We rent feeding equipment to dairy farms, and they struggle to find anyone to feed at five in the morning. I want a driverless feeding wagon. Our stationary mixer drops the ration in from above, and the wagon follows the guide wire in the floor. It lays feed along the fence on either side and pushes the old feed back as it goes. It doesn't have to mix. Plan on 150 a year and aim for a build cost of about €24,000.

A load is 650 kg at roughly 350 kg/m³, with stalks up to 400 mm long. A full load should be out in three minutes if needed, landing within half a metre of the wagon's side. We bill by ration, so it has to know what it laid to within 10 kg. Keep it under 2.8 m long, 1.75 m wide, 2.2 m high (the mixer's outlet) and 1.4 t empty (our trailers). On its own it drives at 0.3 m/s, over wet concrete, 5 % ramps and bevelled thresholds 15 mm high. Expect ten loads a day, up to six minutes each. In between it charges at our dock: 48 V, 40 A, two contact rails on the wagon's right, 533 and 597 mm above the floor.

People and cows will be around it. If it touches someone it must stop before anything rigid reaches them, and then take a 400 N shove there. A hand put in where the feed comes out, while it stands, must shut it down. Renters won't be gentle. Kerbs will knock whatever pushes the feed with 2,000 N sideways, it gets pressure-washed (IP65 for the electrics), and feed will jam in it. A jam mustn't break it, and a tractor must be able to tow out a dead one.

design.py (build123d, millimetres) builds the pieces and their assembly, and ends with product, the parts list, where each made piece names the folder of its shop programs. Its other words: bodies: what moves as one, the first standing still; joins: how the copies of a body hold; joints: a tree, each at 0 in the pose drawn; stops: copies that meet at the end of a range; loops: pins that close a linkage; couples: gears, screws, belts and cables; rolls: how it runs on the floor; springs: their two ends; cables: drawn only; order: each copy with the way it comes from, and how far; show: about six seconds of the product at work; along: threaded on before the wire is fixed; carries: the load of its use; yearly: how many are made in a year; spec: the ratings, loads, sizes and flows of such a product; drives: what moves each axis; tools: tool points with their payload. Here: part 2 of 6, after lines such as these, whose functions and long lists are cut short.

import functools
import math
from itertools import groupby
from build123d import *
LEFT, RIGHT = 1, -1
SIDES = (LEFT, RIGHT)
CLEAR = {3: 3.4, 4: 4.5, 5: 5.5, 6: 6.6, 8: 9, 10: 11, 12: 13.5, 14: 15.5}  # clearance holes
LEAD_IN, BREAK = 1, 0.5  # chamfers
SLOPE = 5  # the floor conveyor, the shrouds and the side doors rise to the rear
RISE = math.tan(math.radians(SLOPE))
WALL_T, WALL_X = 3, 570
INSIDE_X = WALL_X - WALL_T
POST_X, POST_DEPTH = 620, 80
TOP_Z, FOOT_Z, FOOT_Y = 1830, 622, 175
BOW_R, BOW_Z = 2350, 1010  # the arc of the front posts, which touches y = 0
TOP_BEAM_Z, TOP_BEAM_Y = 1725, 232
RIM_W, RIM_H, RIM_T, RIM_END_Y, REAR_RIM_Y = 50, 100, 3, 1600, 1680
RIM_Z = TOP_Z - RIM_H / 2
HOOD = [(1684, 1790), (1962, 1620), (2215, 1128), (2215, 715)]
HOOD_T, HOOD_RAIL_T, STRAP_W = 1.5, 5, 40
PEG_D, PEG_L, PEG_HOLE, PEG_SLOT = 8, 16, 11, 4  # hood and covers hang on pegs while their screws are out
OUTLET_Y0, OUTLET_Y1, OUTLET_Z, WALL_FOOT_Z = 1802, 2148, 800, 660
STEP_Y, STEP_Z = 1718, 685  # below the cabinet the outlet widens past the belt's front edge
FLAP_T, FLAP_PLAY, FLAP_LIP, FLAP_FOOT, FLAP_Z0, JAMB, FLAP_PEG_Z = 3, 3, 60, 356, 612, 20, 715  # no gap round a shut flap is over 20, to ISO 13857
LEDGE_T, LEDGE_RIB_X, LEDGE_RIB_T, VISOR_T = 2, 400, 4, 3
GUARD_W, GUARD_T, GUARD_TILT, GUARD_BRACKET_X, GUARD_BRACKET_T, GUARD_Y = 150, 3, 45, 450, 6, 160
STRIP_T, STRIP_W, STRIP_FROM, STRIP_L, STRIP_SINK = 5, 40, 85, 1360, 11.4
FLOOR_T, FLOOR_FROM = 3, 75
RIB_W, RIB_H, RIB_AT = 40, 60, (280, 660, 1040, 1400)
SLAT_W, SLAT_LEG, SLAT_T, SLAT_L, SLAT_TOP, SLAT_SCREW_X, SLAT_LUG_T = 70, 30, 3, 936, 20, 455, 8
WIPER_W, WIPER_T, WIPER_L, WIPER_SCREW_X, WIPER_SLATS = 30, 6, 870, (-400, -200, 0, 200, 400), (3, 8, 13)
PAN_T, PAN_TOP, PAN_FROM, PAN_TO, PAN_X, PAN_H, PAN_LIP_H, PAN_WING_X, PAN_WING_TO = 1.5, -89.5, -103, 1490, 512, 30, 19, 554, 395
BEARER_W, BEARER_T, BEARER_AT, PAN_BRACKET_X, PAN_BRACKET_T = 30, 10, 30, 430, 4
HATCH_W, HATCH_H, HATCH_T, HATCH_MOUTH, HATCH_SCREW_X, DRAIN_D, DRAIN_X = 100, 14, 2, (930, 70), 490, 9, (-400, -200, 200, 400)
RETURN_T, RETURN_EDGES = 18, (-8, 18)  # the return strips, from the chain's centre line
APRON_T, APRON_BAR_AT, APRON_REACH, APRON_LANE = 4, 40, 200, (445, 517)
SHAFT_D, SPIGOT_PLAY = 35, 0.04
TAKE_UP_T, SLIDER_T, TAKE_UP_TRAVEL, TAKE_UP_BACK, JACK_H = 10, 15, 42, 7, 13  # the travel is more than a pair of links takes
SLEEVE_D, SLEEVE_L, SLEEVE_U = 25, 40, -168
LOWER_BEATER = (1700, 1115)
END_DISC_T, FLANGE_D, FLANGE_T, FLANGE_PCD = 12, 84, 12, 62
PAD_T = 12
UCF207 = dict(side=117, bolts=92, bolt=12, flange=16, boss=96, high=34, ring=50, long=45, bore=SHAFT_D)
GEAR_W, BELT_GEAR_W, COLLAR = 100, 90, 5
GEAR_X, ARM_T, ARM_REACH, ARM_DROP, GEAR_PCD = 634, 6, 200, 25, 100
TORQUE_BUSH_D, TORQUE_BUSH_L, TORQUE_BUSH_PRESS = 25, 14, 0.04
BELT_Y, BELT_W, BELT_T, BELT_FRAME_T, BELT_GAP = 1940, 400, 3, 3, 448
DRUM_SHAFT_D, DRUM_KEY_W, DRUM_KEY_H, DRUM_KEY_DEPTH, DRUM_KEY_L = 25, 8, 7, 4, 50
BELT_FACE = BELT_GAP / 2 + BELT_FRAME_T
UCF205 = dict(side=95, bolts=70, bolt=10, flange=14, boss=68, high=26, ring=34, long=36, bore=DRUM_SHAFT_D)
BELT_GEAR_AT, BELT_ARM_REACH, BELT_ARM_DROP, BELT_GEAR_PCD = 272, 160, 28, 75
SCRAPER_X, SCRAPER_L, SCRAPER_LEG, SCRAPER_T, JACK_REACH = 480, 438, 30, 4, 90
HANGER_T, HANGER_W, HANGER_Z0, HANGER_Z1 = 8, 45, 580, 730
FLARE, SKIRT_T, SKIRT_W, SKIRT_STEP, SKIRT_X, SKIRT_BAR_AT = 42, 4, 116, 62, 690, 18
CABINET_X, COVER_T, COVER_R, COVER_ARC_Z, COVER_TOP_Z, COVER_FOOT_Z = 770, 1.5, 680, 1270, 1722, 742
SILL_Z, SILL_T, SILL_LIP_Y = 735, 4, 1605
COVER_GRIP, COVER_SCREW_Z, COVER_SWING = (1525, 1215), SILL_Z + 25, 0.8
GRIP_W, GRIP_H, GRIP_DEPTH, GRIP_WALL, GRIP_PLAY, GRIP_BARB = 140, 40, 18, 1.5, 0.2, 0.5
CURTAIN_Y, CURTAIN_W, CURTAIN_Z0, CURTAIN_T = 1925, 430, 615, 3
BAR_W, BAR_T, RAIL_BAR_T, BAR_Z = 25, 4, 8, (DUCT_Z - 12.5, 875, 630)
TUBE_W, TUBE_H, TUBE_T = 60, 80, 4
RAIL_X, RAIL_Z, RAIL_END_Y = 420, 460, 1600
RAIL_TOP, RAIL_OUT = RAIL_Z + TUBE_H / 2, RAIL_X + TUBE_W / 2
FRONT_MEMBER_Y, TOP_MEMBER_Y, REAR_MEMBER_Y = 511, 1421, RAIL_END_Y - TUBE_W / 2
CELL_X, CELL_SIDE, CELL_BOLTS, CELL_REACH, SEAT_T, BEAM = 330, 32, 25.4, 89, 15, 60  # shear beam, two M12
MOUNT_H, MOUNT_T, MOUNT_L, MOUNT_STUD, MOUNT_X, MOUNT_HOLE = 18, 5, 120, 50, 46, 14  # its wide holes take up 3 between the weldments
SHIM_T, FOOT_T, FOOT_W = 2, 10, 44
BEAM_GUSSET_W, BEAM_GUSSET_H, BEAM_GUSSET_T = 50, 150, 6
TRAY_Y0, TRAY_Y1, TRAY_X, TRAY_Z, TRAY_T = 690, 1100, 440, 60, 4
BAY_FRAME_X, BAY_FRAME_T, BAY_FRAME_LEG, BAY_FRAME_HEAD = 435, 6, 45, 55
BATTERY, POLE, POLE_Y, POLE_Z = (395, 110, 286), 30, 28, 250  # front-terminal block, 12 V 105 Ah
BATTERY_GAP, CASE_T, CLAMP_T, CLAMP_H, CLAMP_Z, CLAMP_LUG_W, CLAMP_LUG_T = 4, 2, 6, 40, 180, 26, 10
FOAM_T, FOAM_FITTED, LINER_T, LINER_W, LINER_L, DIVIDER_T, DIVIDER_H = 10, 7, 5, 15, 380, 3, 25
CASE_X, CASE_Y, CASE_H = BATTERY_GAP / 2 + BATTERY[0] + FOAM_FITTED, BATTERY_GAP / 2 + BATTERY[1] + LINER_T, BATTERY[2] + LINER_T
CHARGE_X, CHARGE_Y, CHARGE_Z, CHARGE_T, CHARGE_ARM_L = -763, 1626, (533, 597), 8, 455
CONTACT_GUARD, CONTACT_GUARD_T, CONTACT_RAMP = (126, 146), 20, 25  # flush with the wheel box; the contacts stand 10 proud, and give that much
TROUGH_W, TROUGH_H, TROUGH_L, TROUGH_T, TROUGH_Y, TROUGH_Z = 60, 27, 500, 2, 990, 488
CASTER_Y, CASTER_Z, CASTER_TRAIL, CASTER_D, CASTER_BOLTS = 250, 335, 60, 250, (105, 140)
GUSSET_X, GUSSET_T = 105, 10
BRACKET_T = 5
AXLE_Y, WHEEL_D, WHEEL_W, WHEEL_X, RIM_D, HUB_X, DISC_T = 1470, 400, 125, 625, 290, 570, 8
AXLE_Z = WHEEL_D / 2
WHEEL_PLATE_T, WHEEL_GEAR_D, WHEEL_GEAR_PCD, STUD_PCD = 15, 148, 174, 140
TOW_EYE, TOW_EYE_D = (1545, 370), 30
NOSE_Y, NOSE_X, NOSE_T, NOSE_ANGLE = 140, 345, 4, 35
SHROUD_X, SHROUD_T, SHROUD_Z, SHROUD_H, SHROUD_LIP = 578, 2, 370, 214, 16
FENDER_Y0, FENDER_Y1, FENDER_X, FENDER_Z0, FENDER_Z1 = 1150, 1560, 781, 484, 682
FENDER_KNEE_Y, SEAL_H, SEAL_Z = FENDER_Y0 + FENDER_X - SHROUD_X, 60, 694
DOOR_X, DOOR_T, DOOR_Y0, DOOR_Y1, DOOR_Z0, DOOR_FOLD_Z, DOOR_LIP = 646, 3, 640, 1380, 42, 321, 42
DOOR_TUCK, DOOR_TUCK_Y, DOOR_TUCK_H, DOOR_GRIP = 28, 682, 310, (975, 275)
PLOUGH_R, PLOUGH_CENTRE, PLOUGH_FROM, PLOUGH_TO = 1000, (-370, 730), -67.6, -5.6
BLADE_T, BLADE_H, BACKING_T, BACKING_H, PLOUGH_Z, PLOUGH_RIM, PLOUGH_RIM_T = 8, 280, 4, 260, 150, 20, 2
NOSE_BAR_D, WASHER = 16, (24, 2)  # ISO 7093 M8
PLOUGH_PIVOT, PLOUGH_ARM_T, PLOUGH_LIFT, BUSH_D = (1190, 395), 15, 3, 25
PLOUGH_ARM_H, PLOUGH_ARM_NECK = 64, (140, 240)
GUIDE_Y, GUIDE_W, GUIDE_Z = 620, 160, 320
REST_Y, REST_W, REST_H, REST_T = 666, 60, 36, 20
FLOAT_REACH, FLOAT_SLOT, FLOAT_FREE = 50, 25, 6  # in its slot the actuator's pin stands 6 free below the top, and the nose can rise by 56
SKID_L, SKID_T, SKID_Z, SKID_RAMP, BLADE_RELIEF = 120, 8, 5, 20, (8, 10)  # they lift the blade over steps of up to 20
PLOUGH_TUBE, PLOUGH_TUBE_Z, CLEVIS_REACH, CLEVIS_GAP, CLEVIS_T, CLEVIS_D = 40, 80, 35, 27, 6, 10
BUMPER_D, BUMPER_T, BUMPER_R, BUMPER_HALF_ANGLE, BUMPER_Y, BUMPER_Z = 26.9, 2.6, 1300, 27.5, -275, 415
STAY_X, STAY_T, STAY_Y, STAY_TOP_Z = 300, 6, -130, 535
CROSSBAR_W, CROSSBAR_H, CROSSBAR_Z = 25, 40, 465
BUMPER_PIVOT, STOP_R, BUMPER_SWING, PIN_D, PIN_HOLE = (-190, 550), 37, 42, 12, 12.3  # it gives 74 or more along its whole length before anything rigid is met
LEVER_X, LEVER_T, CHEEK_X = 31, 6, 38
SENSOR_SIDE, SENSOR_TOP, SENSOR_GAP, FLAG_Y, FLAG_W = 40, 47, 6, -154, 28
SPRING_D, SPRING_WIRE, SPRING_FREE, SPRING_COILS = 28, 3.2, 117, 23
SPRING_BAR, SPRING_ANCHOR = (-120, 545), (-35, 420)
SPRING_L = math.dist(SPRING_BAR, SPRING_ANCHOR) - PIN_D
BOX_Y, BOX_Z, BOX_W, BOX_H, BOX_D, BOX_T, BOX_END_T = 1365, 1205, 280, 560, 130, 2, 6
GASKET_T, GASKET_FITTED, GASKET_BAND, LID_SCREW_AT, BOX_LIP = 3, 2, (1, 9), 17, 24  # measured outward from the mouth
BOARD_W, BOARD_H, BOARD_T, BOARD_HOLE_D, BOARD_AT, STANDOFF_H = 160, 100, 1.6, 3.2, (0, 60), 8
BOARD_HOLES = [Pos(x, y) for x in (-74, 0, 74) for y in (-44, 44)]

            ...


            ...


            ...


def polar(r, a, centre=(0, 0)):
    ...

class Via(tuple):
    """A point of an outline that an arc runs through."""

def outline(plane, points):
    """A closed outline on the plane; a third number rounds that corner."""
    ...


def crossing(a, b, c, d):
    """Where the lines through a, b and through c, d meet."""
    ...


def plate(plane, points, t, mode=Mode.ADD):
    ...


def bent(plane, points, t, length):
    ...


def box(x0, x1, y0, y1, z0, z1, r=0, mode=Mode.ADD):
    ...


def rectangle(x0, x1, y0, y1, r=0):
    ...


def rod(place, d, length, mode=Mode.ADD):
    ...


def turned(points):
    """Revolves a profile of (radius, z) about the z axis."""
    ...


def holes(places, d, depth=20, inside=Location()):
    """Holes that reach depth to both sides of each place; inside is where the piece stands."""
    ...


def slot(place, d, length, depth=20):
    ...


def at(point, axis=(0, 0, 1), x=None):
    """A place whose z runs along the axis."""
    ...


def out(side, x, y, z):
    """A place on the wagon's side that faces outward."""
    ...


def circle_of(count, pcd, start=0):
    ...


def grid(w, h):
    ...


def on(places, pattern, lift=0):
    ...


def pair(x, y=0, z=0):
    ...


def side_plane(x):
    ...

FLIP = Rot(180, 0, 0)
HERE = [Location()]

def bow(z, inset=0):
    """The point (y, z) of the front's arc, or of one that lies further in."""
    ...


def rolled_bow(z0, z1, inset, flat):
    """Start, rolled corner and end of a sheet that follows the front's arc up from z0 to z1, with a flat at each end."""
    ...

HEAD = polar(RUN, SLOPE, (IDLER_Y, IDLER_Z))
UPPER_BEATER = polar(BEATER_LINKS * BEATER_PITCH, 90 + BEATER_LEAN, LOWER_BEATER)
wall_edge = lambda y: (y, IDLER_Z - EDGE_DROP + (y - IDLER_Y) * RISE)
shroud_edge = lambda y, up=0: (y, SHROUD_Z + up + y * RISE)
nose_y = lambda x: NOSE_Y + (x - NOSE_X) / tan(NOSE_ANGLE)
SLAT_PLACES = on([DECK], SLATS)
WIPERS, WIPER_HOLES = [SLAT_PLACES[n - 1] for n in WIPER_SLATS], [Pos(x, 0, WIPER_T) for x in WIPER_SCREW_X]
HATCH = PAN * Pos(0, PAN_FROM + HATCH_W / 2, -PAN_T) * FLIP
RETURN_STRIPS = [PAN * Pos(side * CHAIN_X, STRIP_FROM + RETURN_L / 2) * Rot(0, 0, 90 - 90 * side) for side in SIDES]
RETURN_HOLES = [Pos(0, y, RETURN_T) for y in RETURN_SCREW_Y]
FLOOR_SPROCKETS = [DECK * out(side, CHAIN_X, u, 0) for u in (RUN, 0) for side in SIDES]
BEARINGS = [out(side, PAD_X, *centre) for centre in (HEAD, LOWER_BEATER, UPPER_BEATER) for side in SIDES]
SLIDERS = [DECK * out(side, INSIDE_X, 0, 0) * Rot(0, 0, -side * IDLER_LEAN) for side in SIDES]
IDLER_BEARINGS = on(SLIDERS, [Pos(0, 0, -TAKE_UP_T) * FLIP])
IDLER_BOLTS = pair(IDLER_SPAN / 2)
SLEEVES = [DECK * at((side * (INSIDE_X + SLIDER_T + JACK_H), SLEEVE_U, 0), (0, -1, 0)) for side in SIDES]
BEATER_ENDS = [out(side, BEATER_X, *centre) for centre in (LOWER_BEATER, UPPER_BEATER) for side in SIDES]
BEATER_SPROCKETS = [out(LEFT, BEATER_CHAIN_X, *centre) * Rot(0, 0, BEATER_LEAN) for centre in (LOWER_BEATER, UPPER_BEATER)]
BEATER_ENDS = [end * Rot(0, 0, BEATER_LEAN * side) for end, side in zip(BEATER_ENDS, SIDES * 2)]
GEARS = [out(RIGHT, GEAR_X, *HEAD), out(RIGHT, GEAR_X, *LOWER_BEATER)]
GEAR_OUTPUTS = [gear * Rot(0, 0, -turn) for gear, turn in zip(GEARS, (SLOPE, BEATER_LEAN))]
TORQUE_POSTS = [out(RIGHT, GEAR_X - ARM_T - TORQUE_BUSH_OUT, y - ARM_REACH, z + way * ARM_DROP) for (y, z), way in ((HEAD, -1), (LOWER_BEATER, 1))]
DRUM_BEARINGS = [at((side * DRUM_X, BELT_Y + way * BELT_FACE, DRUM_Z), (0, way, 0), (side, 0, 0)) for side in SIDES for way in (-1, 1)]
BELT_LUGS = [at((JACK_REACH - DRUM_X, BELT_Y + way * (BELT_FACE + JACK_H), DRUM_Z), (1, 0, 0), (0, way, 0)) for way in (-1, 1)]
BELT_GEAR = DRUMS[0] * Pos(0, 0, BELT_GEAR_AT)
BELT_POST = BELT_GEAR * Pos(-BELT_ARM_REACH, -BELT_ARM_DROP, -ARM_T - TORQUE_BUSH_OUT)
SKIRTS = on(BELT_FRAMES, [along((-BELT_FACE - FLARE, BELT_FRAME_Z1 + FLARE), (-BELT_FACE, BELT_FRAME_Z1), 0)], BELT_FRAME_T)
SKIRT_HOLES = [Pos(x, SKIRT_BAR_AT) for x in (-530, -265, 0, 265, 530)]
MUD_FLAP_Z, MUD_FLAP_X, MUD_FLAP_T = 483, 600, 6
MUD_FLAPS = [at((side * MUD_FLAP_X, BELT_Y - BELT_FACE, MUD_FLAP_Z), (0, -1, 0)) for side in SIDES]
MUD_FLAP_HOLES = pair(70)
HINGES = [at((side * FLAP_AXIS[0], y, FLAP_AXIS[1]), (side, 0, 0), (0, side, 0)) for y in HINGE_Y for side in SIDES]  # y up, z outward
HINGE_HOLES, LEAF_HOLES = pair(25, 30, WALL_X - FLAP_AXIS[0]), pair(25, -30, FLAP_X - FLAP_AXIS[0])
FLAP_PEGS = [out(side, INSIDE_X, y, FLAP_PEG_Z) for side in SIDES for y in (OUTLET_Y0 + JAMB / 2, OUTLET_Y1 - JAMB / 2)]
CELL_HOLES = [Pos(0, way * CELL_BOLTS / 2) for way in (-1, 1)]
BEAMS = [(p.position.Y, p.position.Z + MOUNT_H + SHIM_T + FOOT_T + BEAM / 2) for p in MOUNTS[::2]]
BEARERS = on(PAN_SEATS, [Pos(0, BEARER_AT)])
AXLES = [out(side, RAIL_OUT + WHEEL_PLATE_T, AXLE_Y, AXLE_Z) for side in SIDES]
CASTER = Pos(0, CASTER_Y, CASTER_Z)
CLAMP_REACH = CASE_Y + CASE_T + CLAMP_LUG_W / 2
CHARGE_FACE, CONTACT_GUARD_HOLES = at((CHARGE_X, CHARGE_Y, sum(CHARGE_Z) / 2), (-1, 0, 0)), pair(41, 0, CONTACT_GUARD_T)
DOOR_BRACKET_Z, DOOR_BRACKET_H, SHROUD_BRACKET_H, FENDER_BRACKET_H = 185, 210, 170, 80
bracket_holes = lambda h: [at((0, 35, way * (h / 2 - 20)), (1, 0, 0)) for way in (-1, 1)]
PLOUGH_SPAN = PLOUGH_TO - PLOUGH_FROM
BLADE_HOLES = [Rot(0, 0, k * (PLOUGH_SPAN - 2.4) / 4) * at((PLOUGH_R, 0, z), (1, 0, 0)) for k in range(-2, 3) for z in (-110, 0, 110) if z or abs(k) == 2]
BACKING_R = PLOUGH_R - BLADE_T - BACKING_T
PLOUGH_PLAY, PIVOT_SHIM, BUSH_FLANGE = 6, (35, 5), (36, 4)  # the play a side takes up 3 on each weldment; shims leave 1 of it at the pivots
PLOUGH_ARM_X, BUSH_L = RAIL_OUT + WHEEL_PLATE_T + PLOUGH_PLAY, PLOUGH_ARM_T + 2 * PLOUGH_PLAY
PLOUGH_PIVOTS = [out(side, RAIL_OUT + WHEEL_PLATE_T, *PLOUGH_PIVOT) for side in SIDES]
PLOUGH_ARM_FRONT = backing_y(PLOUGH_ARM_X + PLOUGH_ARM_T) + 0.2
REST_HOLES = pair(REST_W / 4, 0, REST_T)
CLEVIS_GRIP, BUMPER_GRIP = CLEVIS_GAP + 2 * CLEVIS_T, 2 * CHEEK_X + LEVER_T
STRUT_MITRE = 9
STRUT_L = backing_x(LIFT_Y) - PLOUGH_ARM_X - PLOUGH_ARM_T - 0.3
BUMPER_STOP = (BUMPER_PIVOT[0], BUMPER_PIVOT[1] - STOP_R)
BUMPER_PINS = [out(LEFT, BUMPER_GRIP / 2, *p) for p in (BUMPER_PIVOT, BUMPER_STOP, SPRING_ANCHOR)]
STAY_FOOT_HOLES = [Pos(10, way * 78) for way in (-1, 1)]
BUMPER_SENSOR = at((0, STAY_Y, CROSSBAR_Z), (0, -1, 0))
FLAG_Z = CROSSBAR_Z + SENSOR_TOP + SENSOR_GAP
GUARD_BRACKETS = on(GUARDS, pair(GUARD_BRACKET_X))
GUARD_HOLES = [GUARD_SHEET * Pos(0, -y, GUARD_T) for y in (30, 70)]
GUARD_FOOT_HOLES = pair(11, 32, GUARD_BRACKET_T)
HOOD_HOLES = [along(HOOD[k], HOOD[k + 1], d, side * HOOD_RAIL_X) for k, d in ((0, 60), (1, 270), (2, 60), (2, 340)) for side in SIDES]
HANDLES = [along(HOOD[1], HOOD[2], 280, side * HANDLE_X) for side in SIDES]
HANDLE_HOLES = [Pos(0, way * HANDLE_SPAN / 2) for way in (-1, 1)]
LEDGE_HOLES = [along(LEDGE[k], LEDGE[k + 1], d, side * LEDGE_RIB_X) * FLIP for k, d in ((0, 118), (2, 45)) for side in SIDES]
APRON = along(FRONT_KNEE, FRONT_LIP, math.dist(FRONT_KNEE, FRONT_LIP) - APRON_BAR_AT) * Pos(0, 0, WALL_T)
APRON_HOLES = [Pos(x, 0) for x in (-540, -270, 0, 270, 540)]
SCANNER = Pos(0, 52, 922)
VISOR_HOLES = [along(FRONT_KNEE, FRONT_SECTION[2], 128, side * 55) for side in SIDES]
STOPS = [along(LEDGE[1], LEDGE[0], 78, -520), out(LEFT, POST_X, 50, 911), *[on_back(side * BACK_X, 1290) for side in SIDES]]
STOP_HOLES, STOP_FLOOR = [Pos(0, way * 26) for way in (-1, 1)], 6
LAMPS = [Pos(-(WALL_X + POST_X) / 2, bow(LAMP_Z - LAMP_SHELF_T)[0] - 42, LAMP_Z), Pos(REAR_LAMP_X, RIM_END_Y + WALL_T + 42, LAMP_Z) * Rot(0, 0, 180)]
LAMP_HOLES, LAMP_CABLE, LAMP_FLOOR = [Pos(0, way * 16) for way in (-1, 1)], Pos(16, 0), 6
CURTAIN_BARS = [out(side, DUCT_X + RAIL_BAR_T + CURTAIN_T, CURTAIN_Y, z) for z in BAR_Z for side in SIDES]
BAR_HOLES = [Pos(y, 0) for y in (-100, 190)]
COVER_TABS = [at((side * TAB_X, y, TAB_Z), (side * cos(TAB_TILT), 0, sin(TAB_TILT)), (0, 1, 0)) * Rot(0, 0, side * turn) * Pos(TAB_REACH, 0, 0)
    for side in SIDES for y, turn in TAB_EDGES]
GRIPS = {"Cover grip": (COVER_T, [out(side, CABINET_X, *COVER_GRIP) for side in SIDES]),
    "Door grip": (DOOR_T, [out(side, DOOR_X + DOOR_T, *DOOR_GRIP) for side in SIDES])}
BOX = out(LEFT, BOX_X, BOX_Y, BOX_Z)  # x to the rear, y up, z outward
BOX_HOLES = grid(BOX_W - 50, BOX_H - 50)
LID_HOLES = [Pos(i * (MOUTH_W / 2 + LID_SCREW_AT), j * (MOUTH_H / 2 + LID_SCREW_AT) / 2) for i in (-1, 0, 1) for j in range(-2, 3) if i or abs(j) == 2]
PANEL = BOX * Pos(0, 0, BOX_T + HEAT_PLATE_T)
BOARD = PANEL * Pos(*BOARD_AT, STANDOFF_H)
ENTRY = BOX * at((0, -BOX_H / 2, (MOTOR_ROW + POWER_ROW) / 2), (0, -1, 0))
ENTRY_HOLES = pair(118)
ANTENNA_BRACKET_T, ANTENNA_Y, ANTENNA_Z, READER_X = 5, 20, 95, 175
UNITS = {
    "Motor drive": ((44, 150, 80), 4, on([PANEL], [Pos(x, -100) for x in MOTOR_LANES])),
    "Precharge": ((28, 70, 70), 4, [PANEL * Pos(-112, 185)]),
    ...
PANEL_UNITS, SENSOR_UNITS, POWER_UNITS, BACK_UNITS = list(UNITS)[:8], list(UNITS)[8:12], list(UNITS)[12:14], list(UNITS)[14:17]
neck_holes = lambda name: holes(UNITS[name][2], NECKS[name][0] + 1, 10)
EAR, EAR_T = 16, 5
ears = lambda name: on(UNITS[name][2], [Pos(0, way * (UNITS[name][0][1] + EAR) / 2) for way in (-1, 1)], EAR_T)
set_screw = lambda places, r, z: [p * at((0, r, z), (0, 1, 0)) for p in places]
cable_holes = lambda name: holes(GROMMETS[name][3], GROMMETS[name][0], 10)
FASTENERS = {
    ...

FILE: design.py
    "Return screw": ("ISO10642 M5x30", on(RETURN_STRIPS, RETURN_HOLES)),
    "Pan bolt": ("ISO4017 M8x12", [p * FLIP for p in on(BEARERS, pair(PAN_BRACKET_X), -PAN_BRACKET_T)]),
    "Hatch screw": ("ISO7380 M6x16", on([HATCH], pair(HATCH_SCREW_X), HATCH_T)),
    "Slat screw": ("ISO7380 M8x12", on(SLAT_PLACES, pair(SLAT_SCREW_X))),
    "Wiper screw": ("ISO10642 M5x16", on(WIPERS, WIPER_HOLES)),
    "Apron screw": ("ISO7380 M6x20", on([APRON], APRON_HOLES, APRON_T + BAR_T)),
    "Bearing bolt": ("ISO4017 M12x30", on(BEARINGS, grid(UCF207["bolts"], UCF207["bolts"]), UCF207["flange"])),
    "Idler bolt": ("ISO4017 M12x55", on(SLIDERS, IDLER_BOLTS, SLIDER_T)),
    "Take-up screw": ("ISO4017 M10x180", SLEEVES),
    "Stub screw": ("ISO4762 M8x25", on(BEATER_ENDS, circle_of(4, FLANGE_PCD, 45), FLANGE_T)),
    "Arm screw": ("ISO7380 M8x16", on([p * FLIP for p in GEARS], circle_of(4, GEAR_PCD, 45), ARM_T)),
    "Torque bolt": ("ISO4017 M12x30", on([*TORQUE_POSTS, BELT_POST], HERE, TORQUE_BUSH_L)),
    "Belt arm screw": ("ISO7380 M6x16", on([BELT_GEAR * FLIP], circle_of(4, BELT_GEAR_PCD, 45), ARM_T)),
    "Drum bolt": ("ISO4017 M10x30", on(DRUM_BEARINGS, grid(UCF205["bolts"], UCF205["bolts"]), UCF205["flange"])),
    "Jack screw": ("ISO4017 M10x80", on(BELT_LUGS, HERE, 80 - JACK_REACH + UCF205["side"] / 2)),
    "Hanger bolt": ("ISO4017 M8x12", [out(side, WALL_X, BELT_Y + way * (BELT_FACE + HANGER_W / 2), z) for side in SIDES for way in (-1, 1)
        for z in (682, 712)]),
    "Skirt screw": ("ISO7380 M6x20", on(SKIRTS, SKIRT_HOLES, SKIRT_T + BAR_T)),
    "Flap screw": ("ISO7380 M6x20", on(MUD_FLAPS, MUD_FLAP_HOLES, MUD_FLAP_T + BAR_T)),
    "Hinge screw": ("ISO7380 M6x12", [p * FLIP for p in on(HINGES, HINGE_HOLES, -WALL_T)]),
    "Leaf screw": ("ISO7380 M6x12", on(HINGES, LEAF_HOLES, FLAP_T)),
    "Set screw": ("ISO4026 M6x8", set_screw(BEARINGS + IDLER_BEARINGS, SHAFT_D / 2 + 8, 39.5) + set_screw(GEAR_OUTPUTS, SHAFT_D / 2 + 8,
        GEAR_W + COLLAR) + set_screw(DRUM_BEARINGS, DRUM_SHAFT_D / 2 + 8, 31) + set_screw([BELT_GEAR], DRUM_SHAFT_D / 2 + 8, BELT_GEAR_W + COLLAR)),
    "Hub screw": ("ISO4026 M8x12", set_screw(FLOOR_SPROCKETS, SHAFT_D / 2 + 12, -26) + set_screw(BEATER_SPROCKETS, SHAFT_D / 2 + 12, -19)),
    "Hood screw": ("ISO7380 M8x20", HOOD_HOLES),
    "Handle screw": ("ISO7380 M6x10", [p * FLIP for p in on(HANDLES, HANDLE_HOLES, -HOOD_T)]),
    "Ledge screw": ("ISO7380 M8x20", LEDGE_HOLES),
    "Guard screw": ("ISO7380 M6x10", on(GUARD_BRACKETS, GUARD_HOLES)),
    "Guard foot screw": ("ISO7380 M6x20", on(GUARD_BRACKETS, GUARD_FOOT_HOLES)),
    "Curtain screw": ("ISO7380 M6x16", on(CURTAIN_BARS[:2], BAR_HOLES, BAR_T)),
    "Weight screw": ("ISO7380 M6x20", on(CURTAIN_BARS[2:], BAR_HOLES, BAR_T)),
    "Cover screw": ("ISO7380 M6x16", [out(side, CABINET_X, y, COVER_SCREW_Z) for side in SIDES for y in (1330, 1570)]),
    "Tab screw": ("ISO7380 M6x10", COVER_TABS),
    "Visor screw": ("ISO7380 M6x16", on(VISOR_HOLES, HERE, VISOR_T)),
    "Scanner screw": ("ISO7045 M3x8", on([SCANNER * FLIP], pair(35), VISOR_T)),
    "Stop screw": ("ISO7045 M4x16", on(STOPS, STOP_HOLES, STOP_FLOOR)),
    "Lamp screw": ("ISO7045 M4x10", on(LAMPS, LAMP_HOLES, LAMP_FLOOR)),
    "Box screw": ("ISO4762 M6x16", on([PANEL], BOX_HOLES)),
    "Lid screw": ("ISO7380 M5x10", on([BOX], LID_HOLES, BOX_D + GASKET_FITTED + BOX_T)),
    "Entry screw": ("ISO7045 M4x12", on([ENTRY], ENTRY_HOLES, 6)),
    "Board screw": ("ISO7045 M3x6", on([BOARD], BOARD_HOLES, BOARD_T)),
    "Panel screw": ("ISO7045 M4x10", [p for name in PANEL_UNITS for p in ears(name)]),
    "Unit screw": ("ISO7045 M4x10", [p for name in SENSOR_UNITS for p in ears(name)]),
    "Power screw": ("ISO7380 M6x20", [p for name in POWER_UNITS for p in ears(name)]),
    "Back screw": ("ISO7045 M4x16", [p for name in BACK_UNITS for p in ears(name)]),
    "Switch screw": ("ISO7045 M4x10", ears("Cover switch")),
    "Tensioner screw": ("ISO7380 M6x12", ears("Chain tensioner")),
}
spots = lambda name: FASTENERS[name][1]
under = lambda name, grip: on(spots(name), HERE, -grip)
behind = lambda name, grip: [p * FLIP for p in under(name, grip)]
FASTENERS |= {
    "Blade nut": ("ISO7040 M8", behind("Blade screw", WASHER[1] + BLADE_T + BACKING_T)),
    "Stay nut": ("ISO7040 M8", behind("Stay bolt", STAY_T + NOSE_T)),
    "Strip nut": ("ISO7040 M5", behind("Strip screw", STRIP_T + FLOOR_T)),
    "Return nut": ("ISO7040 M5", behind("Return screw", RETURN_T + PAN_T)),
    "Wiper nut": ("ISO7040 M5", behind("Wiper screw", WIPER_T + SLAT_T)),
    "Skirt nut": ("ISO7040 M6", behind("Skirt screw", BAR_T + SKIRT_T + BELT_FRAME_T)),
    "Flap nut": ("ISO7040 M6", behind("Flap screw", BAR_T + MUD_FLAP_T + BELT_FRAME_T)),
    "Weight nut": ("ISO7040 M6", behind("Weight screw", 2 * BAR_T + CURTAIN_T)),
}

# Flush rivet nuts give thin sheet a full thread: hole and length by thread; thread and places by use
RIVET_NUT = {4: (6.1, 10), 6: (9, 13), 8: (11, 16)}
RIVET_NUTS = {
    "Shroud nut": (8, under("Shroud screw", SHROUD_T)),
    "Door nut": (8, under("Door screw", DOOR_T)),
    "Power nut": (6, under("Power screw", EAR_T)[:2]),
    "Hatch nut": (6, under("Hatch screw", HATCH_T)),
    "Hood nut": (8, under("Hood screw", HOOD_T)),
    "Ledge nut": (8, under("Ledge screw", LEDGE_T)),
    "Guard nut": (6, under("Guard foot screw", GUARD_BRACKET_T)),
    "Apron nut": (6, under("Apron screw", APRON_T + BAR_T)),
    "Cover nut": (6, under("Cover screw", COVER_T)),
    "Visor nut": (6, under("Visor screw", VISOR_T)),
    "Stop nut": (4, under("Stop screw", STOP_FLOOR)),
    "Back nut": (4, under("Back screw", EAR_T)),
}


def nut_holes(name, some=slice(None), depth=8, inside=Location()):
    thread, places = RIVET_NUTS[name]
    holes(places[some], RIVET_NUT[thread][0], depth, inside)


# ---------------------------------------------------------------- sawn lengths
# Box sections along z about their middle: width, height, wall, length, mitre at each end
RAIL_FRONT_Y = nose_y(RAIL_X) + NOSE_T / sin(NOSE_ANGLE)
RIM_MITRE = math.degrees(math.asin((RIM_Z - BOW_Z) / (BOW_R - POST_DEPTH)))
RIM_FRONT_Y = bow(RIM_Z, POST_DEPTH)[0] + 0.7
TUBES = {
    "rail": (TUBE_W, TUBE_H, TUBE_T, RAIL_END_Y - RAIL_FRONT_Y, 90 - NOSE_ANGLE, 0),
    "cross_member": (TUBE_W, TUBE_H, TUBE_T, 2 * RAIL_X - TUBE_W, 0, 0),
    "top_member": (TUBE_W, TUBE_H, TUBE_T, 2 * RAIL_OUT, 0, 0),
    "charge_arm": (TUBE_W, TUBE_H, TUBE_T, CHARGE_ARM_L, 0, 0),
    "side_rim": (RIM_H, RIM_W, RIM_T, RIM_END_Y - RIM_FRONT_Y, RIM_MITRE, 0),
    "rear_rim": (RIM_W, RIM_W, RIM_T, 2 * INSIDE_X, 0, 0),  # shallow, so that the upper beater's teeth pass 65 below it
    "floor_rib": (RIB_W, RIB_H, 2, 2 * INSIDE_X, 0, 0),
    "weigh_beam": (BEAM, BEAM, TUBE_T, 2 * INSIDE_X, 0, 0),
    "plough_tube": (PLOUGH_TUBE, PLOUGH_TUBE, 3, 2 * PLOUGH_ARM_X, 0, 0),
    "plough_strut": (PLOUGH_TUBE, PLOUGH_TUBE, 3, STRUT_L, 0, STRUT_MITRE),
    "crossbar": (CROSSBAR_W, CROSSBAR_H, 4, 2 * STAY_X - STAY_T, 0, 0),
}
across = lambda y, z: at((0, y, z), (1, 0, 0))
RAILS = [at((side * RAIL_X, (RAIL_FRONT_Y + RAIL_END_Y) / 2, RAIL_Z), (0, 1, 0), (side, 0, 0)) for side in SIDES]
SIDE_RIMS = [at((side * (WALL_X + RIM_W / 2), (RIM_FRONT_Y + RIM_END_Y) / 2, RIM_Z), (0, 1, 0), (0, 0, 1)) for side in SIDES]
REAR_RIM = across(REAR_RIM_Y - RIM_W / 2, TOP_Z - RIM_W / 2)
CHARGE_ARM = Pos(CHARGE_X + CHARGE_T + CHARGE_ARM_L / 2, 0, 0) * across(REAR_MEMBER_Y, RAIL_Z + TUBE_H)
FRONT_MEMBER, REAR_MEMBER, TOP_MEMBER = across(FRONT_MEMBER_Y, RAIL_Z), across(REAR_MEMBER_Y, RAIL_Z), across(TOP_MEMBER_Y, RAIL_Z + TUBE_H)
CROSSBAR = across(STAY_Y + CROSSBAR_W / 2, CROSSBAR_Z)


def box_section(name):
    """The sawn length of that name; its outer corners have a radius of twice the wall."""
    w, h, wall, length, start, end = TUBES[name]
    stock = Plane.XY.offset(-length / 2 - w)
    plate(stock, rectangle(-w / 2, w / 2, -h / 2, h / 2, 2 * wall), length + 2 * w)
    plate(stock, rectangle(wall - w / 2, w / 2 - wall, wall - h / 2, h / 2 - wall, wall), length + 2 * w, Mode.SUBTRACT)
    split(bisect_by=Plane((0, 0, -length / 2), z_dir=(-sin(start), 0, cos(start))), keep=Keep.TOP)
    split(bisect_by=Plane((0, 0, length / 2), z_dir=(-sin(end), 0, cos(end))), keep=Keep.BOTTOM)


def make_tube(name):
    """A box section without holes: rails, members, rims, ribs and beams."""
    with BuildPart() as tube:
        box_section(name)
    return tube.part


def angle_section(width, leg, t, length):
    heel = -leg / 2
    plate(side_plane(-length / 2), [(heel, 0), (heel + width, 0), (heel + width, t), (heel + t, t), (heel + t, leg), (heel, leg)], length)


def round_tube(d, wall, length):
    rod(Pos(0, 0, -length / 2), d, length)
    rod(Pos(0, 0, -length / 2), d - 2 * wall, length, Mode.SUBTRACT)


# ---------------------------------------------------------------- chassis
def make_top_member():
    with BuildPart() as tube:
        box_section("top_member")
        holes(ears("Scale junction"), 4, inside=TOP_MEMBER)
    return tube.part


def make_nose():
    """The front shroud, which ties the rails together."""
    end = (SHROUD_X - 6 * sin(NOSE_ANGLE), nose_y(SHROUD_X) - 6 * cos(NOSE_ANGLE))
    with BuildPart() as nose:
        bent(Plane.XY, [(-end[0], end[1]), (-NOSE_X, NOSE_Y), (NOSE_X, NOSE_Y), end], NOSE_T, 800)
        plate(side_plane(-700), [shroud_edge(0), shroud_edge(600), shroud_edge(600, SHROUD_H), shroud_edge(0, SHROUD_H)], 1400, Mode.INTERSECT)
        holes(spots("Stay bolt"), CLEAR[8])
        nut_holes("Shroud nut", slice(4))
        cable_holes("Nose grommet")
    return nose.part


def make_caster_gusset():
    front, back, low = NOSE_Y + NOSE_T, FRONT_MEMBER_Y - TUBE_W / 2, CASTER_Z + SEAT_T
    with BuildPart() as gusset:
        plate(side_plane(-GUSSET_T / 2), [(front, low), (CASTER_Y + 100, low), (back, RAIL_TOP - TUBE_H + 8), (back, RAIL_TOP - 8),
            (front, RAIL_TOP + 40)], GUSSET_T)
        holes(ears("Front junction"), 4, inside=Pos(GUSSET_X, 0, 0))
    return gusset.part


def make_caster_seat():  # caster plate: four M12 on 140 x 105
    with BuildPart() as seat:
        box(-130, 130, -160, 105, 0, SEAT_T, 15)
        holes(spots("Caster bolt"), 12, 40, CASTER)
        holes(spots("Antenna bolt"), 8, 40, CASTER)
    return seat.part


def make_wheel_plate():
    """Carries the wheel gear, the plough's pivot at its front end and an eye for towing"""
    front = PLOUGH_PIVOT[0] - 40
    with BuildPart() as wheel_plate:
        plate(side_plane(-WHEEL_PLATE_T / 2), [(front, RAIL_TOP - 12), (front, 360, 20), (1310, 310, 60), (AXLE_Y - 115, AXLE_Z), Via((AXLE_Y, AXLE_Z - 115)),
            (AXLE_Y + 115, AXLE_Z), (RAIL_END_Y - 10, RAIL_TOP - 12)], WHEEL_PLATE_T)
        holes(AXLES[:1], WHEEL_GEAR_D + 0.5, 600)
        holes(spots("Wheel gear screw")[:6], CLEAR[10], 600)
        holes(PLOUGH_PIVOTS[:1], 12, 600)
        holes([across(*TOW_EYE)], TOW_EYE_D)
    return wheel_plate.part


def make_plough_guide():
    """Takes the plough's side knocks into the rail, and its drag by way of the rest"""
    with BuildPart() as guide:
        plate(side_plane(-WHEEL_PLATE_T / 2), rectangle(GUIDE_Y - GUIDE_W / 2, GUIDE_Y + GUIDE_W / 2, GUIDE_Z, RAIL_TOP - 12, 15), WHEEL_PLATE_T)
        holes(spots("Rest bolt")[:2], 10, 600)
    return guide.part


def make_plough_rest():
    """The lowered plough lies on it, so that neither weight nor drag reaches the actuator"""
    with BuildPart() as rest:
        box(-REST_W / 2, REST_W / 2, -REST_H / 2, REST_H / 2, 0, REST_T, 3)
        holes(REST_HOLES, CLEAR[10], 30)
    return rest.part


def make_charge_bracket():
    """Closes the charge arm's end, and holds the contacts where they slide onto the dock's rails as the wagon drives ahead"""
    half_w, half_h = (size / 2 for size in CONTACT_GUARD)
    with BuildPart() as end_plate:
        plate(side_plane(CHARGE_X), rectangle(RAIL_END_Y - TUBE_W - 8, CHARGE_Y + half_w, sum(CHARGE_Z) / 2 - half_h, sum(CHARGE_Z) / 2 + half_h, 8), CHARGE_T)
        holes(ears("Charging contact") + spots("Contact guard screw"), 6, 40)
        neck_holes("Charging contact")
    return end_plate.part

def make_contact_guard():
    """Parts the two contacts, and takes the knock once they are pushed in"""
    (half_w, half_h), (w, h, _) = (size / 2 for size in CONTACT_GUARD), UNITS["Charging contact"][0]
    with BuildPart() as guard:
        box(-half_w, half_w, -half_h, half_h, 0, CONTACT_GUARD_T, 8)
        for y in (z - sum(CHARGE_Z) / 2 for z in CHARGE_Z):
            box(-h / 2 - EAR - 1, h / 2 + EAR + 1, y - w / 2 - 1, y + w / 2 + 1, 0, CONTACT_GUARD_T, 4, Mode.SUBTRACT)
        holes(CONTACT_GUARD_HOLES, CLEAR[6], 30)
    return guard.part


def make_battery_tray():
    top = RAIL_TOP - TUBE_H
    with BuildPart() as tray:
        bent(side_plane(-TRAY_X), [(TRAY_Y0, top), (TRAY_Y0, TRAY_Z), (TRAY_Y1, TRAY_Z), (TRAY_Y1, top)], TRAY_T, 2 * TRAY_X)
        nut_holes("Power nut")
        cable_holes("Tray grommet")
    return tray.part


def make_bay_frame():
    """Flanges the tray's end and is welded along the rail, so that braking bends neither wall; the blocks slide out through it"""
    front, back, floor, top = TRAY_Y0 + TRAY_T, TRAY_Y1 - TRAY_T, TRAY_Z + TRAY_T, RAIL_TOP - TUBE_H
    with BuildPart() as frame:
        plate(side_plane(-BAY_FRAME_T / 2), [(front, top), (front, floor, 2 * TRAY_T), (back, floor, 2 * TRAY_T), (back, top)], BAY_FRAME_T)
        plate(side_plane(-BAY_FRAME_T), rectangle(front + BAY_FRAME_LEG, back - BAY_FRAME_LEG, 0, top - BAY_FRAME_HEAD, 25), 2 * BAY_FRAME_T, Mode.SUBTRACT)
    return frame.part


def make_battery_case():
    """Half the tunnel that the blocks slide into; two meet in a seam along its roof"""
    with BuildPart() as case:
        bent(side_plane(-CASE_X), [(-CASE_Y, 0), (-CASE_Y, CASE_H), (0, CASE_H)], CASE_T, 2 * CASE_X)
    return case.part


def make_battery_liner():
    """A foam strip beside and over each block; it gives way to one that is 2 oversize"""
    with BuildPart() as liner:
        box(-LINER_L / 2, LINER_L / 2, -LINER_W / 2, LINER_W / 2, 0, LINER_T)
    return liner.part


def make_battery_divider():
    """Keeps an air gap between two blocks; its seam is dressed flush"""
    with BuildPart() as divider:
        plate(Plane.XZ.offset(-DIVIDER_T / 2), [(BATTERY_GAP, 0), (CASE_X, 0), (CASE_X - DIVIDER_H, DIVIDER_H, 10), (BATTERY_GAP, DIVIDER_H)], DIVIDER_T)
    return divider.part


def make_battery_stop():
    """Braces the tunnel in the middle; the blocks are pushed against it, so its seams are dressed flush"""
    half, top = CASE_Y - 0.2, CASE_H - 0.2
    with BuildPart() as stop:
        plate(side_plane(-BATTERY_GAP / 2), [(-half, 0), (half, 0), (half, top, 4), (-half, top, 4)], BATTERY_GAP)
    return stop.part


def make_clamp_lug():
    with BuildPart() as lug:
        box(-CLAMP_LUG_W / 2, CLAMP_LUG_W / 2, -CLAMP_H / 2, CLAMP_H / 2, -CLAMP_LUG_T, 0, 2)
        holes(HERE, 8)
    return lug.part


def make_battery_clamp():
    half = CLAMP_REACH + CLAMP_LUG_W / 2
    with BuildPart() as clamp:
        box(-half, half, -CLAMP_H / 2, CLAMP_H / 2, 0, CLAMP_T, 5)
        holes(pair(CLAMP_REACH), CLEAR[8])
    return clamp.part


def make_battery_pad():
    """Foam behind the clamp, squeezed by 30 %; it takes up the blocks' differing lengths"""
    with BuildPart() as pad:
        box(-BATTERY[1], BATTERY[1], 2 - CLAMP_H / 2, CLAMP_H / 2 - 2, -FOAM_T, 0, 5)
    return pad.part


def make_cable_trough():
    with BuildPart() as tray:
        bent(Plane.XZ.offset(-TROUGH_L / 2), [(0, 0), (-TROUGH_W, 0), (-TROUGH_W, TROUGH_H)], -TROUGH_T, TROUGH_L)
    return tray.part


def bracket(reach, height):
    """An outrigger with a flange for a side panel's rivet nuts"""
    with BuildPart() as outrigger:
        bent(Plane.XY.offset(-height / 2), [(-reach, 0), (0, 0), (0, 55)], BRACKET_T, height)
        holes(bracket_holes(height), RIVET_NUT[8][0])
    return outrigger.part


def make_door_bracket():
    return bracket(DOOR_X - TRAY_X + 60, DOOR_BRACKET_H)


def make_shroud_bracket():
    return bracket(SHROUD_X - RAIL_X + 15, SHROUD_BRACKET_H)


def make_fender_bracket():
    return bracket(FENDER_X - RAIL_X + 30, FENDER_BRACKET_H)


def make_cell_seat():
    with BuildPart() as seat:
        box(-30, 30, -32, 32, -SEAT_T, 0, 4)
        holes(CELL_HOLES, 12)
    return seat.part


def make_cell_shim():
    """Slides in over the slackened screws; each corner is packed until the four cells read alike"""
    with BuildPart() as shim:
        box(-MOUNT_L / 2, MOUNT_L / 2, -FOOT_W / 2, FOOT_W / 2, 0, SHIM_T, 4)
        for screw in pair(MOUNT_X, -FOOT_W / 2):
            slot(screw * Rot(0, 0, 90), CLEAR[8], FOOT_W)
    return shim.part


def make_weigh_foot():
    with BuildPart() as foot:
        box(-MOUNT_L / 2, MOUNT_L / 2, -FOOT_W / 2, FOOT_W / 2, 0, FOOT_T, 4)
        holes(pair(MOUNT_X), 8)
    return foot.part


def make_beam_gusset():
    """Stiffens the wall over a weigh beam against side loads"""
    with BuildPart() as gusset:
        plate(Plane.XZ.offset(-BEAM_GUSSET_T / 2), [(0, 0), (0, BEAM_GUSSET_H), (-12, BEAM_GUSSET_H), (-BEAM_GUSSET_W, 15), (-BEAM_GUSSET_W, 0)], BEAM_GUSSET_T)
    return gusset.part


def lug_plate(reach):
    plate(Plane.XY.offset(-CLEVIS_T / 2), [(-reach, -16), (0, -16), Via((16, 0)), (0, 16), (-reach, 16)], CLEVIS_T)


def make_clevis_lug():
    with BuildPart() as lug:
        lug_plate(CLEVIS_REACH)
        holes(HERE, CLEVIS_D + 0.3)
    return lug.part


def make_float_lug():
    """The actuator's pin lifts the plough by the top of this slot; on its rests or its skids the plough leaves the pin free"""
    with BuildPart() as lug:
        lug_plate(FLOAT_REACH + FLOAT_FREE)
        slot(Pos(-(FLOAT_SLOT + FLOAT_FREE) / 2, 0), CLEVIS_D + 0.3, FLOAT_SLOT + FLOAT_FREE)
    return lug.part


def make_antenna_bracket():
    top, low, high, end = CASTER_Z + SEAT_T + ANTENNA_BRACKET_T, ANTENNA_Z - 25, ANTENNA_Z + 25, READER_X + 55
    with BuildPart() as antenna_bracket:
        bent(side_plane(-120), [(132, top), (ANTENNA_Y, top), (ANTENNA_Y, low)], ANTENNA_BRACKET_T, 120 + end)
        plate(Plane.XZ.offset(-200), [(-120, low, 5), (end, low, 5), (end, high, 5), (55, high + 40, 10), (55, 400), (-55, 400), (-55, high, 10),
            (-120, high, 5)], 300, Mode.INTERSECT)
        holes(spots("Antenna bolt"), CLEAR[8])
        holes(ears("Guide antenna") + ears("Tag reader"), 4)
    return antenna_bracket.part


def make_side_shroud(side=LEFT):
    """The side panel, which swings out as a box over the wheel; a lip stiffens its top edge."""
    lip_from, lip_to = nose_y(SHROUD_X) + 25, FENDER_Y0 - 25
    sloped = Plane((0, *shroud_edge(lip_from, SHROUD_H)), x_dir=(-1, 0, 0), z_dir=(0, cos(SLOPE), sin(SLOPE)))
    start = (SHROUD_X - 65 * sin(NOSE_ANGLE), nose_y(SHROUD_X) - 65 * cos(NOSE_ANGLE))
    with BuildPart() as shroud:
        bent(Plane.XY, [start, (SHROUD_X, nose_y(SHROUD_X)), (SHROUD_X, FENDER_Y0), (FENDER_X, FENDER_KNEE_Y), (FENDER_X, FENDER_Y1)], -SHROUD_T, 800)
        plate(side_plane(0), [shroud_edge(300), shroud_edge(FENDER_Y0 - 10), (FENDER_KNEE_Y - 10, FENDER_Z0), (1700, FENDER_Z0), (1700, FENDER_Z1),
            ((FENDER_Z1 - SHROUD_Z - SHROUD_H) / RISE, FENDER_Z1), shroud_edge(300, SHROUD_H)], 900, Mode.INTERSECT)
        bent(sloped, [(-SHROUD_X, -10), (-SHROUD_X, 3 * SHROUD_T), (-SHROUD_X - SHROUD_LIP, 3 * SHROUD_T)], SHROUD_T, lip_to - lip_from)
        holes(spots("Shroud screw"), CLEAR[8])
        if side == RIGHT:
            mirror(about=Plane.YZ, mode=Mode.REPLACE)
    return shroud.part


def grip_holes(name):
    half_w, half_h = GRIP_W / 2 + GRIP_PLAY, GRIP_H / 2 + GRIP_PLAY
    plate(Plane(GRIPS[name][1][0]).offset(-10), rectangle(-half_w, half_w, -half_h, half_h, 6), 20, Mode.SUBTRACT)


def make_side_door(side=LEFT):
    """Closes the battery bay and carries the plough's flank on to the wheel; its front edge turns in behind the blade."""
    sloped = Plane((0, 0, DOOR_FOLD_Z), x_dir=(-1, 0, 0), z_dir=(0, cos(SLOPE), sin(SLOPE)))
    flat = DOOR_TUCK_Y + 8
    with BuildPart() as door:
        bent(sloped, [(-DOOR_X, -450), (-DOOR_X, 0), (DOOR_LIP - DOOR_X, DOOR_LIP)], DOOR_T, 1600)
        plate(side_plane(0), [(flat, DOOR_Z0), (DOOR_Y1, DOOR_Z0, 10), (DOOR_Y1, 600), (flat, 600)], 900, Mode.INTERSECT)
        bent(Plane.XY.offset(DOOR_Z0), [(DOOR_X - DOOR_TUCK, DOOR_Y0), (DOOR_X, DOOR_TUCK_Y), (DOOR_X, flat + 5)], -DOOR_T, DOOR_TUCK_H)
        holes(spots("Door screw"), CLEAR[8])
        grip_holes("Door grip")
        if side == RIGHT:
            mirror(about=Plane.YZ, mode=Mode.REPLACE)
    return door.part


# ---------------------------------------------------------------- plough
def arc_band(inner, outer, height):
    half = PLOUGH_SPAN / 2
    plate(Plane.XY.offset(-height / 2), [polar(inner, -half), polar(outer, -half), Via((outer, 0)), polar(outer, half), polar(inner, half),
        Via((inner, 0))], height)


def make_plough_blade():
    """Wide holes let it grow with warmth."""
    (sweep, rise), low = BLADE_RELIEF, -BLADE_H / 2
    half = PLOUGH_R * sin(sweep / 2)
    with BuildPart() as blade:
        arc_band(PLOUGH_R - BLADE_T, PLOUGH_R, BLADE_H)
        for way in (-1, 1):  # its lower edge rises toward each end, as a lead-in
            radial = Plane.YZ.rotated((0, 0, way * (PLOUGH_SPAN - sweep) / 2))
            plate(radial, [(-way * half, low), (way * half, low), (way * half, low + rise)], PLOUGH_R, Mode.SUBTRACT)
        holes(BLADE_HOLES, CLEAR[10])
    return blade.part


def make_plough_backing():
    with BuildPart() as backing:
        arc_band(BACKING_R, BACKING_R + BACKING_T, BACKING_H)
        holes(BLADE_HOLES, CLEAR[8])
    return backing.part


PLOUGH_RIM_R = PLOUGH_R - BLADE_T - PLOUGH_RIM / 2


def make_plough_rim():
    start = Plane.XZ.rotated((0, 0, -PLOUGH_SPAN / 2))
    tube = lambda half, r: outline(start, rectangle(PLOUGH_RIM_R - half, PLOUGH_RIM_R + half, -half, half, r))
    with BuildPart() as rim:
        revolve(tube(PLOUGH_RIM / 2, 2 * PLOUGH_RIM_T), Axis.Z, PLOUGH_SPAN)
        revolve(tube(PLOUGH_RIM / 2 - PLOUGH_RIM_T, PLOUGH_RIM_T), Axis.Z, PLOUGH_SPAN, mode=Mode.SUBTRACT)
    return rim.part


NOSE_BAR_L = BACKING_H + PLOUGH_RIM
NOSE_BAR_Y = PLOUGH_CENTRE[1] - (NOSE_BAR_D / 2 + PLOUGH_CENTRE[0] * sin(PLOUGH_FROM)) / cos(PLOUGH_FROM)


def make_nose_bar():
    with BuildPart() as bar:
        rod(Location(), NOSE_BAR_D, NOSE_BAR_L)
    return bar.part


def make_plough_arm():
    (y, z), r, front, (low, high) = PLOUGH_PIVOT, PLOUGH_ARM_H / 2, PLOUGH_ARM_FRONT, PLOUGH_ARM_NECK
    with BuildPart() as arm:
        plate(side_plane(-PLOUGH_ARM_T / 2), [(y, z - r), Via((y + r, z)), (y, z + r), (560, z + r, 60), (400, high, 60), (front, high), (front, low),
            (400, low, 60), (520, 50, 20), (620, 50, 15), (620, z - r, 15)], PLOUGH_ARM_T)
        holes(PLOUGH_PIVOTS[:1], BUSH_D, 600)
    return arm.part


def make_plough_skid():
    """One runs behind the nose and one under each arm; it meets a step in the floor before the blade's edge does"""
    toe, top = PLOUGH_Z - BACKING_H / 2, PLOUGH_ARM_NECK[0]
    ramp = (toe - SKID_Z) / tan(SKID_RAMP)
    with BuildPart() as skid:
        plate(side_plane(-SKID_T / 2), [(0, top), (0, toe), (ramp, SKID_Z, 40), (SKID_L - ramp, SKID_Z, 40), (SKID_L, toe, 10), (SKID_L, top)], SKID_T)
    return skid.part


BUSH_BORE, BUSH_PLAY = 12.5, 0.1


def make_pivot_bush():
    r, (d, t) = (BUSH_D - BUSH_PLAY) / 2, BUSH_FLANGE
    with BuildPart() as bush:
        turned([(BUSH_BORE / 2, 0), (r - BREAK, 0), (r, BREAK), (r, BUSH_L), (d / 2, BUSH_L), (d / 2, BUSH_L + t), (BUSH_BORE / 2, BUSH_L + t)])
    return bush.part


# Headed pins: diameter, grip, head diameter, and the groove and thickness of the DIN 6799 clip
PINS = {"clevis": (CLEVIS_D, CLEVIS_GRIP, 15, 8, 1), "bumper": (PIN_D, BUMPER_GRIP, 18, 10, 1.2)}
PIN_HEAD, PIN_TAIL, PIN_FLOAT, PIN_LEAD, CLIP_PLAY = 4, 5, 1.2, 0.8, 0.05


def make_pin(kind):
    d, grip, head, groove, clip = PINS[kind]
    r, z = d / 2, -grip - PIN_FLOAT
    with BuildPart() as pin:
        turned([(0, PIN_HEAD), (head / 2, PIN_HEAD), (head / 2, 0), (r, 0), (r, z), (groove / 2, z), (groove / 2, z - clip - CLIP_PLAY),
            (r, z - clip - CLIP_PLAY), (r, z - PIN_TAIL + PIN_LEAD), (r - PIN_LEAD, z - PIN_TAIL), (0, z - PIN_TAIL)])
    return pin.part


# ---------------------------------------------------------------- bumper
def make_bumper_tube():
    with BuildPart() as tube:
        with BuildSketch(Plane.XZ.rotated((0, 0, -90 - BUMPER_HALF_ANGLE))):
            with Locations((BUMPER_R, 0)):
                Circle(BUMPER_D / 2)
                Circle(BUMPER_D / 2 - BUMPER_T, mode=Mode.SUBTRACT)
        revolve(axis=Axis.Z, revolution_arc=2 * BUMPER_HALF_ANGLE)
    return tube.part


def make_stay():  # a truss cut from one plate
    back, low = NOSE_Y - STAY_T, CROSSBAR_Z - CROSSBAR_H / 2 - 8
    with BuildPart() as stay:
        plate(side_plane(-STAY_T / 2), [(back, STAY_TOP_Z + 20), (STAY_Y - 8, STAY_TOP_Z, 6), (STAY_Y - 8, low, 6), (STAY_Y + 40, low, 10),
            (back, STAY_TOP_Z - 45)], STAY_T)
        plate(side_plane(-STAY_T), [(back - 35, STAY_TOP_Z - 6, 4), (STAY_Y + 16, STAY_TOP_Z - 20, 6), (STAY_Y + 16, low + 62, 4), (STAY_Y + 36, low + 62, 4),
            (STAY_Y + 36, low + 26, 4), (back - 35, STAY_TOP_Z - 30, 4)], 2 * STAY_T, Mode.SUBTRACT)
    return stay.part


def make_stay_foot():
    with BuildPart() as foot:
        box(-26, 24, -93, 93, 0, STAY_T, 6)
        holes(STAY_FOOT_HOLES, CLEAR[8])
    return foot.part


def make_crossbar():
    with BuildPart() as tube:
        box_section("crossbar")
        holes(on([BUMPER_SENSOR], pair(14)), 4, 5, CROSSBAR)
    return tube.part


def make_bumper_cheek():
    """Sits astride the crossbar, with the pivot ahead of it and the spring's anchor behind."""
    (y, z), (anchor_y, anchor_z) = BUMPER_PIVOT, SPRING_ANCHOR
    front, back, top = STAY_Y - 0.1, STAY_Y + CROSSBAR_W + 0.1, CROSSBAR_Z + CROSSBAR_H / 2
    with BuildPart() as cheek:
        plate(side_plane(-LEVER_T / 2), [(front, top - 30), (front, top), (back, top), (back, top - 30), (anchor_y - 2, anchor_z - 22, 10),
            (anchor_y + 24, anchor_z + 2, 10), (back + 10, top + 16, 20), (y + 12, z + 18, 15), (y - 18, z + 18, 15), (y - 18, BUMPER_STOP[1] - 16, 15)], LEVER_T)
        holes(BUMPER_PINS, PIN_HOLE, 60)
    return cheek.part


def make_bumper_lever():
    """Hangs on the upper pin; the lower pin in its slot ends the swing both ways. The spring pulls its tail down."""
    (y, z), r, saddle = BUMPER_PIVOT, PIN_HOLE / 2, (BUMPER_Y + 0.3, BUMPER_Z)
    seat = lambda a: polar(BUMPER_D / 2 + 0.15, a, saddle)
    first, last = -90 - math.degrees(0.15 / STOP_R), -90 - BUMPER_SWING + math.degrees(0.15 / STOP_R)
    track = lambda reach, a: polar(reach, a, BUMPER_PIVOT)
    tail = [polar(14, -45, SPRING_BAR), Via(polar(14, 20, SPRING_BAR)), polar(14, 83, SPRING_BAR)]
    with BuildPart() as lever:
        plate(side_plane(-LEVER_T / 2), [*tail, (y - 18, z + 20, 20), (y - 52, z - 25, 30), (BUMPER_Y - 8, BUMPER_Z + 26), seat(120), Via(seat(50)), seat(-20),
            (y - 62, z - 138, 4), (y - 20, z - 90, 30), (y + 18, z - 48, 15), (FLAG_Y + FLAG_W / 2, FLAG_Z - 4, 10)], LEVER_T)
        plate(side_plane(-LEVER_T), [track(STOP_R + r, first), Via(polar(r, first + 90, track(STOP_R, first))), track(STOP_R - r, first),
            Via(track(STOP_R - r, (first + last) / 2)), track(STOP_R - r, last), Via(polar(r, last - 90, track(STOP_R, last))), track(STOP_R + r, last),
            Via(track(STOP_R + r, (first + last) / 2))], 2 * LEVER_T, Mode.SUBTRACT)
        holes([*BUMPER_PINS[:1], across(*SPRING_BAR)], PIN_HOLE, 60)
    return lever.part


def make_spring_bar():
    with BuildPart() as bar:
        rod(Pos(0, 0, 1 - LEVER_X - LEVER_T / 2), PIN_D, 2 * LEVER_X + LEVER_T - 2)
    return bar.part


def make_sensor_flag():
    with BuildPart() as flag:
        box(LEVER_T / 2 - LEVER_X, LEVER_X - LEVER_T / 2, -FLAG_W / 2, FLAG_W / 2, 0, LEVER_T, 2)
    return flag.part


def make_bumper_spring():  # a tension spring, hooked round the spring bar and the anchor pin
    with BuildPart() as spring:
        rod(Location(), SPRING_D, SPRING_L)
        rod(Location(), SPRING_D - 2 * SPRING_WIRE, SPRING_L, Mode.SUBTRACT)
    return spring.part


# ---------------------------------------------------------------- hopper
SHAFT_HOLES = [across(*centre) for centre in (HEAD, LOWER_BEATER, UPPER_BEATER)]
BEARING_HOLES = on(SHAFT_HOLES, grid(UCF207["bolts"], UCF207["bolts"]))


def make_side_wall():
    level = SILL_Z - 5
    edge = lambda y: (y, min(wall_edge(y)[1], level))
    front_lug, rear_lug = ([edge(y + 40), (y + 40, z - BEAM / 2 - 6), (y - 40, z - BEAM / 2 - 6), edge(y - 40)] for y, z in BEAMS)
    lugs = [*rear_lug, crossing(wall_edge(0), wall_edge(1), (0, level), (1, level)), *front_lug]
    rear = [(y + 3, z + 3) for y, z in HOOD[:3]] + [(HOOD[3][0] + 3, WALL_FOOT_Z, 8)]
    y0, y1 = OUTLET_Y0 + JAMB, OUTLET_Y1 - JAMB
    outlet = [(y1, WALL_FOOT_Z, 8), (y1, OUTLET_Z, 30), (y0, OUTLET_Z, 30), (y0, STEP_Z, 15), (STEP_Y, STEP_Z, 10),
        (STEP_Y, WALL_FOOT_Z), (1660, WALL_FOOT_Z, 8), edge(1660)]
    window = [wall_edge(360), (165, 825), (*bow(825, POST_DEPTH), 5), bow(735, 48), bow(FOOT_Z, 35)]
    with BuildPart() as wall:
        plate(side_plane(-WALL_T / 2), [bow(TOP_Z), (rear[0][0], TOP_Z), *rear, *outlet, *lugs, *window, bow(FOOT_Z), Via(bow(BOW_Z))], WALL_T)
        holes(SHAFT_HOLES[:1], 60)
        holes(SHAFT_HOLES[1:], FLANGE_D + 6)
        holes(BEARING_HOLES, CLEAR[12])
        holes(spots("Hanger bolt")[:4], CLEAR[8], 600)
        holes(on(HINGES[::2], HINGE_HOLES), CLEAR[6], 600)
        holes(FLAP_PEGS[:2], PEG_D + 0.2, 600)
    return wall.part


def make_bearing_pad(side=LEFT):
    """Doubles the wall under the three shaft bearings, the chain tensioner on the left and the torque posts on the right"""
    (y0, z0), (y1, z1), (y2, z2), half = HEAD, LOWER_BEATER, UPPER_BEATER, 72
    posts = y1 - ARM_REACH - 30
    front = [(y2 - half, 1170, 30), (y0 - half, z1 - half, 60), (y0 - half, z0 - half, 15)] if side == LEFT else [(y2 - half, 1260, 60),
        (posts, 1180, 60), (posts, z0 - half, 15)]
    with BuildPart() as pad:
        plate(side_plane(-PAD_T / 2), [(y1 + half, z0 - half, 15), (y1 + half, z1 + half, 60), (y2 + half, z2 + half, 15), (y2 - half, z2 + half, 15),
            *front], PAD_T)
        holes(SHAFT_HOLES[:1], 60)
        holes(SHAFT_HOLES[1:], FLANGE_D + 6)
        holes(BEARING_HOLES, 12)
        if side == LEFT:
            holes(ears("Chain tensioner"), 6, 600)
    return pad.part


POST_W = POST_X - WALL_X - WALL_T


def make_post_front(side=LEFT):
    with BuildPart() as front:
        bent(side_plane(WALL_X), [(FOOT_Y, FOOT_Z), *rolled_bow(FOOT_Z, TOP_Z, 0, 30), (TOP_BEAM_Y, TOP_Z)], -WALL_T, POST_W)
        holes(SLEEVES[:1], SLEEVE_D + 0.2)
        if side == RIGHT:
            mirror(about=Plane.YZ, mode=Mode.REPLACE)
    return front.part


def make_post_back():
    """Closes the bowed post, a box of two rolled strips between wall and cheek."""
    with BuildPart() as back:
        bent(side_plane(-POST_W / 2), rolled_bow(765, TOP_Z - WALL_T - 1.5, POST_DEPTH, 30), WALL_T, POST_W)
    return back.part
